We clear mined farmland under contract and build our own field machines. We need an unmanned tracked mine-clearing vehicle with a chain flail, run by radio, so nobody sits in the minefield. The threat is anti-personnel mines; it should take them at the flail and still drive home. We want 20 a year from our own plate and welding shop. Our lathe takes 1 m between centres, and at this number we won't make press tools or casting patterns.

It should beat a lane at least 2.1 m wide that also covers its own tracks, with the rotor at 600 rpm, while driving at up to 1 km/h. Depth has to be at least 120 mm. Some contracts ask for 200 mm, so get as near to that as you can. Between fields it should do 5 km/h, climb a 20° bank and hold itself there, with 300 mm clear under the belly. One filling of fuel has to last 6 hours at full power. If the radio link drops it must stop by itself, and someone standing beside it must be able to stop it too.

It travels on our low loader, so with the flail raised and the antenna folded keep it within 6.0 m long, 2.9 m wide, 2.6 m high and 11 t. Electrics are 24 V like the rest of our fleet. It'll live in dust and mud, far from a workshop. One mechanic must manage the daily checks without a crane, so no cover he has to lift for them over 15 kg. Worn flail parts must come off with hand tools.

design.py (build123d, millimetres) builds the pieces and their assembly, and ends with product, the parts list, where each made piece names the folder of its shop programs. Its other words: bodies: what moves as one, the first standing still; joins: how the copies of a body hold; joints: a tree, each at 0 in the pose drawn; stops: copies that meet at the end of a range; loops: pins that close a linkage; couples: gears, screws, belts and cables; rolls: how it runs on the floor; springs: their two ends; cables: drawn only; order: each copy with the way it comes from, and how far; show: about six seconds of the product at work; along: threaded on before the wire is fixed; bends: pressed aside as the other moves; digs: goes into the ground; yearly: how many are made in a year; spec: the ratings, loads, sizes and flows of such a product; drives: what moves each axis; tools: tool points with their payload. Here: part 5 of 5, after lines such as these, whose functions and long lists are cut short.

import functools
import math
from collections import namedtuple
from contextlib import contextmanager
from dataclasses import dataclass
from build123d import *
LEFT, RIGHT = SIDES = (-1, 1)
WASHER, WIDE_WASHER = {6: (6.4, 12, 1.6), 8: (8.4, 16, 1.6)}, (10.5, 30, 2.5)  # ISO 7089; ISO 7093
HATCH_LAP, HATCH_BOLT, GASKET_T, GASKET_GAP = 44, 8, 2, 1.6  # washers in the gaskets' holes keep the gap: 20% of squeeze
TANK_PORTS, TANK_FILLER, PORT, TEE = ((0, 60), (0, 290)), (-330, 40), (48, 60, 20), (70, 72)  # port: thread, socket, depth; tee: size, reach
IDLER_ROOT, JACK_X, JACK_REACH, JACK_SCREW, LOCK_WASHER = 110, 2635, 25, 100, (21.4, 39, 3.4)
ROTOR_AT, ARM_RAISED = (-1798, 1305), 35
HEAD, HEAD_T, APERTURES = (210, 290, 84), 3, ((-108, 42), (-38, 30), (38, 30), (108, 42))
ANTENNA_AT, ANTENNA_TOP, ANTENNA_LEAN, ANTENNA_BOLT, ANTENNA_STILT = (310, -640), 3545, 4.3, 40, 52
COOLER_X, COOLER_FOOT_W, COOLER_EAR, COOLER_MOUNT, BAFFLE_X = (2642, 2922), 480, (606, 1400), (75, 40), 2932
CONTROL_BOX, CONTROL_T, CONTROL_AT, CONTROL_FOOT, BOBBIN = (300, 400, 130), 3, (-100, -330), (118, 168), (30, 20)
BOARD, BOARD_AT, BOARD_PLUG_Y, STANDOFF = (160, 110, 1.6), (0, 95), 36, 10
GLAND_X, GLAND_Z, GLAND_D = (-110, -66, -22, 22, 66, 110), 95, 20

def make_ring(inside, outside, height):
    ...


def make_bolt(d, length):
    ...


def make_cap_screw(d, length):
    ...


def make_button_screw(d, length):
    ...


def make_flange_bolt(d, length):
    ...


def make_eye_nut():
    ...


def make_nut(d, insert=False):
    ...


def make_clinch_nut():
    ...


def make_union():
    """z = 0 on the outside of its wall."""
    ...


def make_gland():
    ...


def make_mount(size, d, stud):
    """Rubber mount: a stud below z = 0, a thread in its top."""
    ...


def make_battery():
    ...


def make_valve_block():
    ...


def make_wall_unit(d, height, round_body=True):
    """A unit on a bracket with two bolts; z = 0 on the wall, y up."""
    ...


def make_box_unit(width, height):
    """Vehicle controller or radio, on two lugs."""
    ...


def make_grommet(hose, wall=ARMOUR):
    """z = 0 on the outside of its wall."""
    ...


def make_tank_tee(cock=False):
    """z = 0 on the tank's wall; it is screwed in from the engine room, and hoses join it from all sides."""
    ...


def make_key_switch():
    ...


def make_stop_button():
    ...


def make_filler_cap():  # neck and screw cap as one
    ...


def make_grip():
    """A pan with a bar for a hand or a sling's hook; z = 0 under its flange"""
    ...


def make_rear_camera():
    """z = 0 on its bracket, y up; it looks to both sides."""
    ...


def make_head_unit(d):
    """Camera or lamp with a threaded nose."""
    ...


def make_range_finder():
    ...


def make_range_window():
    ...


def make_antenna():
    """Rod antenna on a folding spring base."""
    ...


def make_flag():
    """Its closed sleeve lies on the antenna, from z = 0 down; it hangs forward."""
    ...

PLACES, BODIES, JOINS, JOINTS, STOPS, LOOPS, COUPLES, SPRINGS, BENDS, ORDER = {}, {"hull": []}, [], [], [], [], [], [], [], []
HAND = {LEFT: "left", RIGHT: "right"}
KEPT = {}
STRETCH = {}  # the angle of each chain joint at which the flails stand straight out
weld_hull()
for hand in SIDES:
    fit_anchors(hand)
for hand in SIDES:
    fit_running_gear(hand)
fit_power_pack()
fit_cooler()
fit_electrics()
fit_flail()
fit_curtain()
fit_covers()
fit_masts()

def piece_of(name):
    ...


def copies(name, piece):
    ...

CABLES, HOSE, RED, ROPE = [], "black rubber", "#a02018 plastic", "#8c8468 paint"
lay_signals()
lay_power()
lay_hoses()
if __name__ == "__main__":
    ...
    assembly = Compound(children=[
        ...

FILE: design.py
        *copies("Cooler mount", make_mount(COOLER_MOUNT, 12, 24)),  # Cooler mount
        *copies("Fire bottle", make_wall_unit(150, 440)),  # Fire bottle
        *copies("Oil filter", make_wall_unit(130, 360)),  # Oil filter
        *copies("Valve block", make_valve_block()),  # Valve block
        *copies("Filler cap", make_filler_cap()),  # Filler cap
        *copies("Grip", make_grip()),  # Grip
        *copies("Tank socket", make_ring(*PORT)),  # Tank socket
        *copies("Tank tee", make_tank_tee()),  # Tank tee
        *copies("Tank cock", make_tank_tee(cock=True)),  # Tank cock
        *copies("Battery", make_battery()),  # Battery
        *copies("Fuse box", make_wall_unit(160, 260, round_body=False)),  # Fuse box
        *copies("Box mount", make_mount(BOBBIN, 8, 8)),  # Box mount
        *copies("Cable grommet", make_grommet(14, HEAD_T)),  # Cable grommet
        *copies("Small grommet", make_grommet(16)),  # Small grommet
        *copies("Bulkhead union", make_union()),  # Bulkhead union
        *copies("Cable gland", make_gland()),  # Cable gland
        *copies("Gland nut", make_ring(GLAND_D, 27, 5)),  # Gland nut
        *copies("Key switch", make_key_switch()),  # Key switch
        *copies("Vehicle controller", make_box_unit(110, 45)),  # Vehicle controller
        *copies("Radio", make_box_unit(80, 35)),  # Radio
        *copies("Stop button", make_stop_button()),  # Stop button
        *copies("Button nut", make_ring(22, 32, 6)),  # Button nut
        *copies("Rear camera", make_rear_camera()),  # Rear camera
        *copies("Head lamp", make_head_unit(APERTURES[0][1])),  # Head lamp
        *copies("Head camera", make_head_unit(APERTURES[1][1])),  # Head camera
        *copies("Head lamp nut", make_ring(APERTURES[0][1], APERTURES[0][1] + 10, 5)),  # Head lamp nut
        *copies("Head camera nut", make_ring(APERTURES[1][1], APERTURES[1][1] + 10, 5)),  # Head camera nut
        *copies("Range finder", make_range_finder()),  # Range finder
        *copies("Range finder window", make_range_window()),  # Range finder window
        *copies("Antenna", make_antenna()),  # Antenna
        *copies("Flag", make_flag()),  # Flag
        *copies("Standoff", make_ring(3, 4.2, STANDOFF)),  # Standoff
        *copies("Clinch nut M5", make_clinch_nut()),  # Clinch nut M5
        *copies("Washer M6", make_ring(*WASHER[6])),  # Washer M6
        *copies("Washer M8", make_ring(*WASHER[8])),  # Washer M8
        *copies("Wide washer M10", make_ring(*WIDE_WASHER)),  # Wide washer M10
        *copies("Wedge washer M20", make_ring(*LOCK_WASHER)),  # Wedge washer M20
        *copies("Thin nut M20", make_nut(20)),  # Thin nut M20
        *copies("Lock nut M12", make_nut(12, insert=True)),  # Lock nut M12
        *copies("Eye nut", make_eye_nut()),  # Eye nut
        *copies("Lid bolt", make_flange_bolt(HATCH_BOLT, 16)),  # Lid bolt
        *copies("Bolt M8x12 with thread lock", make_bolt(8, 12)),  # Bolt M8x12 with thread lock
        *copies("Bolt M8x16 with thread lock", make_bolt(8, 16)),  # Bolt M8x16 with thread lock
        *copies("Bolt M8x20 with thread lock", make_bolt(8, 20)),  # Bolt M8x20 with thread lock
        *copies("Bolt M8x25 with thread lock", make_bolt(8, 25)),  # Bolt M8x25 with thread lock
        *copies("Bolt M8x80 with thread lock", make_bolt(8, 80)),  # Bolt M8x80 with thread lock
        *copies("Bolt M10x12 with thread lock", make_bolt(10, 12)),  # Bolt M10x12 with thread lock
        *copies("Bolt M10x20 with thread lock", make_bolt(10, 20)),  # Bolt M10x20 with thread lock
        *copies("Bolt M10x35 with thread lock", make_bolt(10, 35)),  # Bolt M10x35 with thread lock
        *copies("Bolt M12x25 with thread lock", make_bolt(12, 25)),  # Bolt M12x25 with thread lock
        *copies("Bolt M12x30 with thread lock", make_bolt(12, 30)),  # Bolt M12x30 with thread lock
        *copies("Bolt M12x35 with thread lock", make_bolt(12, 35)),  # Bolt M12x35 with thread lock
        *copies("Bolt M12x40 with thread lock", make_bolt(12, 40)),  # Bolt M12x40 with thread lock
        *copies("Bolt M12x80", make_bolt(12, 80)),  # Bolt M12x80
        *copies("Bolt M16x40 with thread lock", make_bolt(16, 40)),  # Bolt M16x40 with thread lock
        *copies("Bolt M16x45 with thread lock", make_bolt(16, 45)),  # Bolt M16x45 with thread lock
        *copies("Bolt M16x70 with thread lock", make_bolt(16, 70)),  # Bolt M16x70 with thread lock
        *copies("Bolt M16x100 with thread lock", make_bolt(16, 100)),  # Bolt M16x100 with thread lock
        *copies("Bolt M20x45 with thread lock", make_bolt(20, 45)),  # Bolt M20x45 with thread lock
        *copies("Bolt M20x90", make_bolt(20, 90)),  # Bolt M20x90
        *copies("Bolt M20x100", make_bolt(20, 100)),  # Bolt M20x100
        *copies("Button screw M8x12 with thread lock", make_button_screw(8, 12)),  # Button screw M8x12 with thread lock
        *copies("Button screw M8x20 with thread lock", make_button_screw(8, 20)),  # Button screw M8x20 with thread lock
        *copies("Button screw M10x16 with thread lock", make_button_screw(10, 16)),  # Button screw M10x16 with thread lock
        *copies("Cap screw M3x8 with thread lock", make_cap_screw(3, 8)),  # Cap screw M3x8 with thread lock
        *copies("Cap screw M5x10 with thread lock", make_cap_screw(5, 10)),  # Cap screw M5x10 with thread lock
        *copies("Cap screw M5x12 with thread lock", make_cap_screw(5, 12)),  # Cap screw M5x12 with thread lock
        *copies("Cap screw M8x16 with thread lock", make_cap_screw(8, 16)),  # Cap screw M8x16 with thread lock
        *copies("Cap screw M12x40 with thread lock", make_cap_screw(12, 40)),  # Cap screw M12x40 with thread lock
    ])

WORKING = -45  # The hammers reach the ground here. 6 to 8 degrees more set the skids down, once they are pinned for work
product = {
    "name": "Unmanned tracked mine-clearing vehicle with chain flail",
    "yearly": 20,
    "pieces": {name: piece_of(name) for name in PLACES},
    "bodies": BODIES, "joins": JOINS, "joints": JOINTS, "stops": STOPS, "loops": LOOPS, "couples": COUPLES, "springs": SPRINGS, "bends": BENDS, "order": ORDER, "cables": CABLES,
    # Tracks: 60 cm3 at 250 and 400 bar through 40:1. Lift: the rod sides of two rams at 140 and 200 bar on 225. Rotor: two 80 cm3 at 300 and 400 bar through 60:28.
    # Lift and rotor name the left one of their two rams and motors, and the lift's brake is the rams' load-holding valves
    "drives": [*({"joint": f"{HAND[side]} track", "by": KEPT["drive", side], "rated": 8600, "peak": 13700, "speed": 320, "brake": True} for side in SIDES),
               {"joint": "lift", "by": KEPT["ram", LEFT], "rated": 27000, "peak": 39000, "speed": 8, "brake": True},
               {"joint": "rotor", "by": KEPT["motor", LEFT], "rated": 1500, "peak": 2000, "speed": 3600}],
    "rolls": {"along": [-1, 0, 0], "wheels": [[f"{HAND[side]} track", KEPT["teeth", side]] for side in SIDES]},
    "tools": [{"on": "Rotor tube-1", "at": [ROTOR_AT[0], 0, ROTOR_AT[1]], "payload_kg": 0}],  # the flail is the load
    "digs": [name for body, names in BODIES.items() if body.startswith("flail") for name in names] + ["Skid-1", "Skid-2"],
    "show": [{"move": {"roll": 700}, "seconds": 1.2},
             {"move": {**STRETCH, "rotor": -360}, "seconds": 1.2},
             {"move": {"lift": WORKING, "curtain": -WORKING, "rotor": -1080}, "seconds": 1.4, "steady": True},
             {"move": {"roll": 1500, "rotor": -2520}, "seconds": 2.4, "steady": True},
             {"move": {"lift": 0, "curtain": 0, "rotor": -2880}, "seconds": 1.2}],
    "spec": {"grams": 9800000, "size": [5440, 2560, ANTENNA_TOP], "volts": 24, "use": "vehicle, outdoor", "rpm": 600},
}
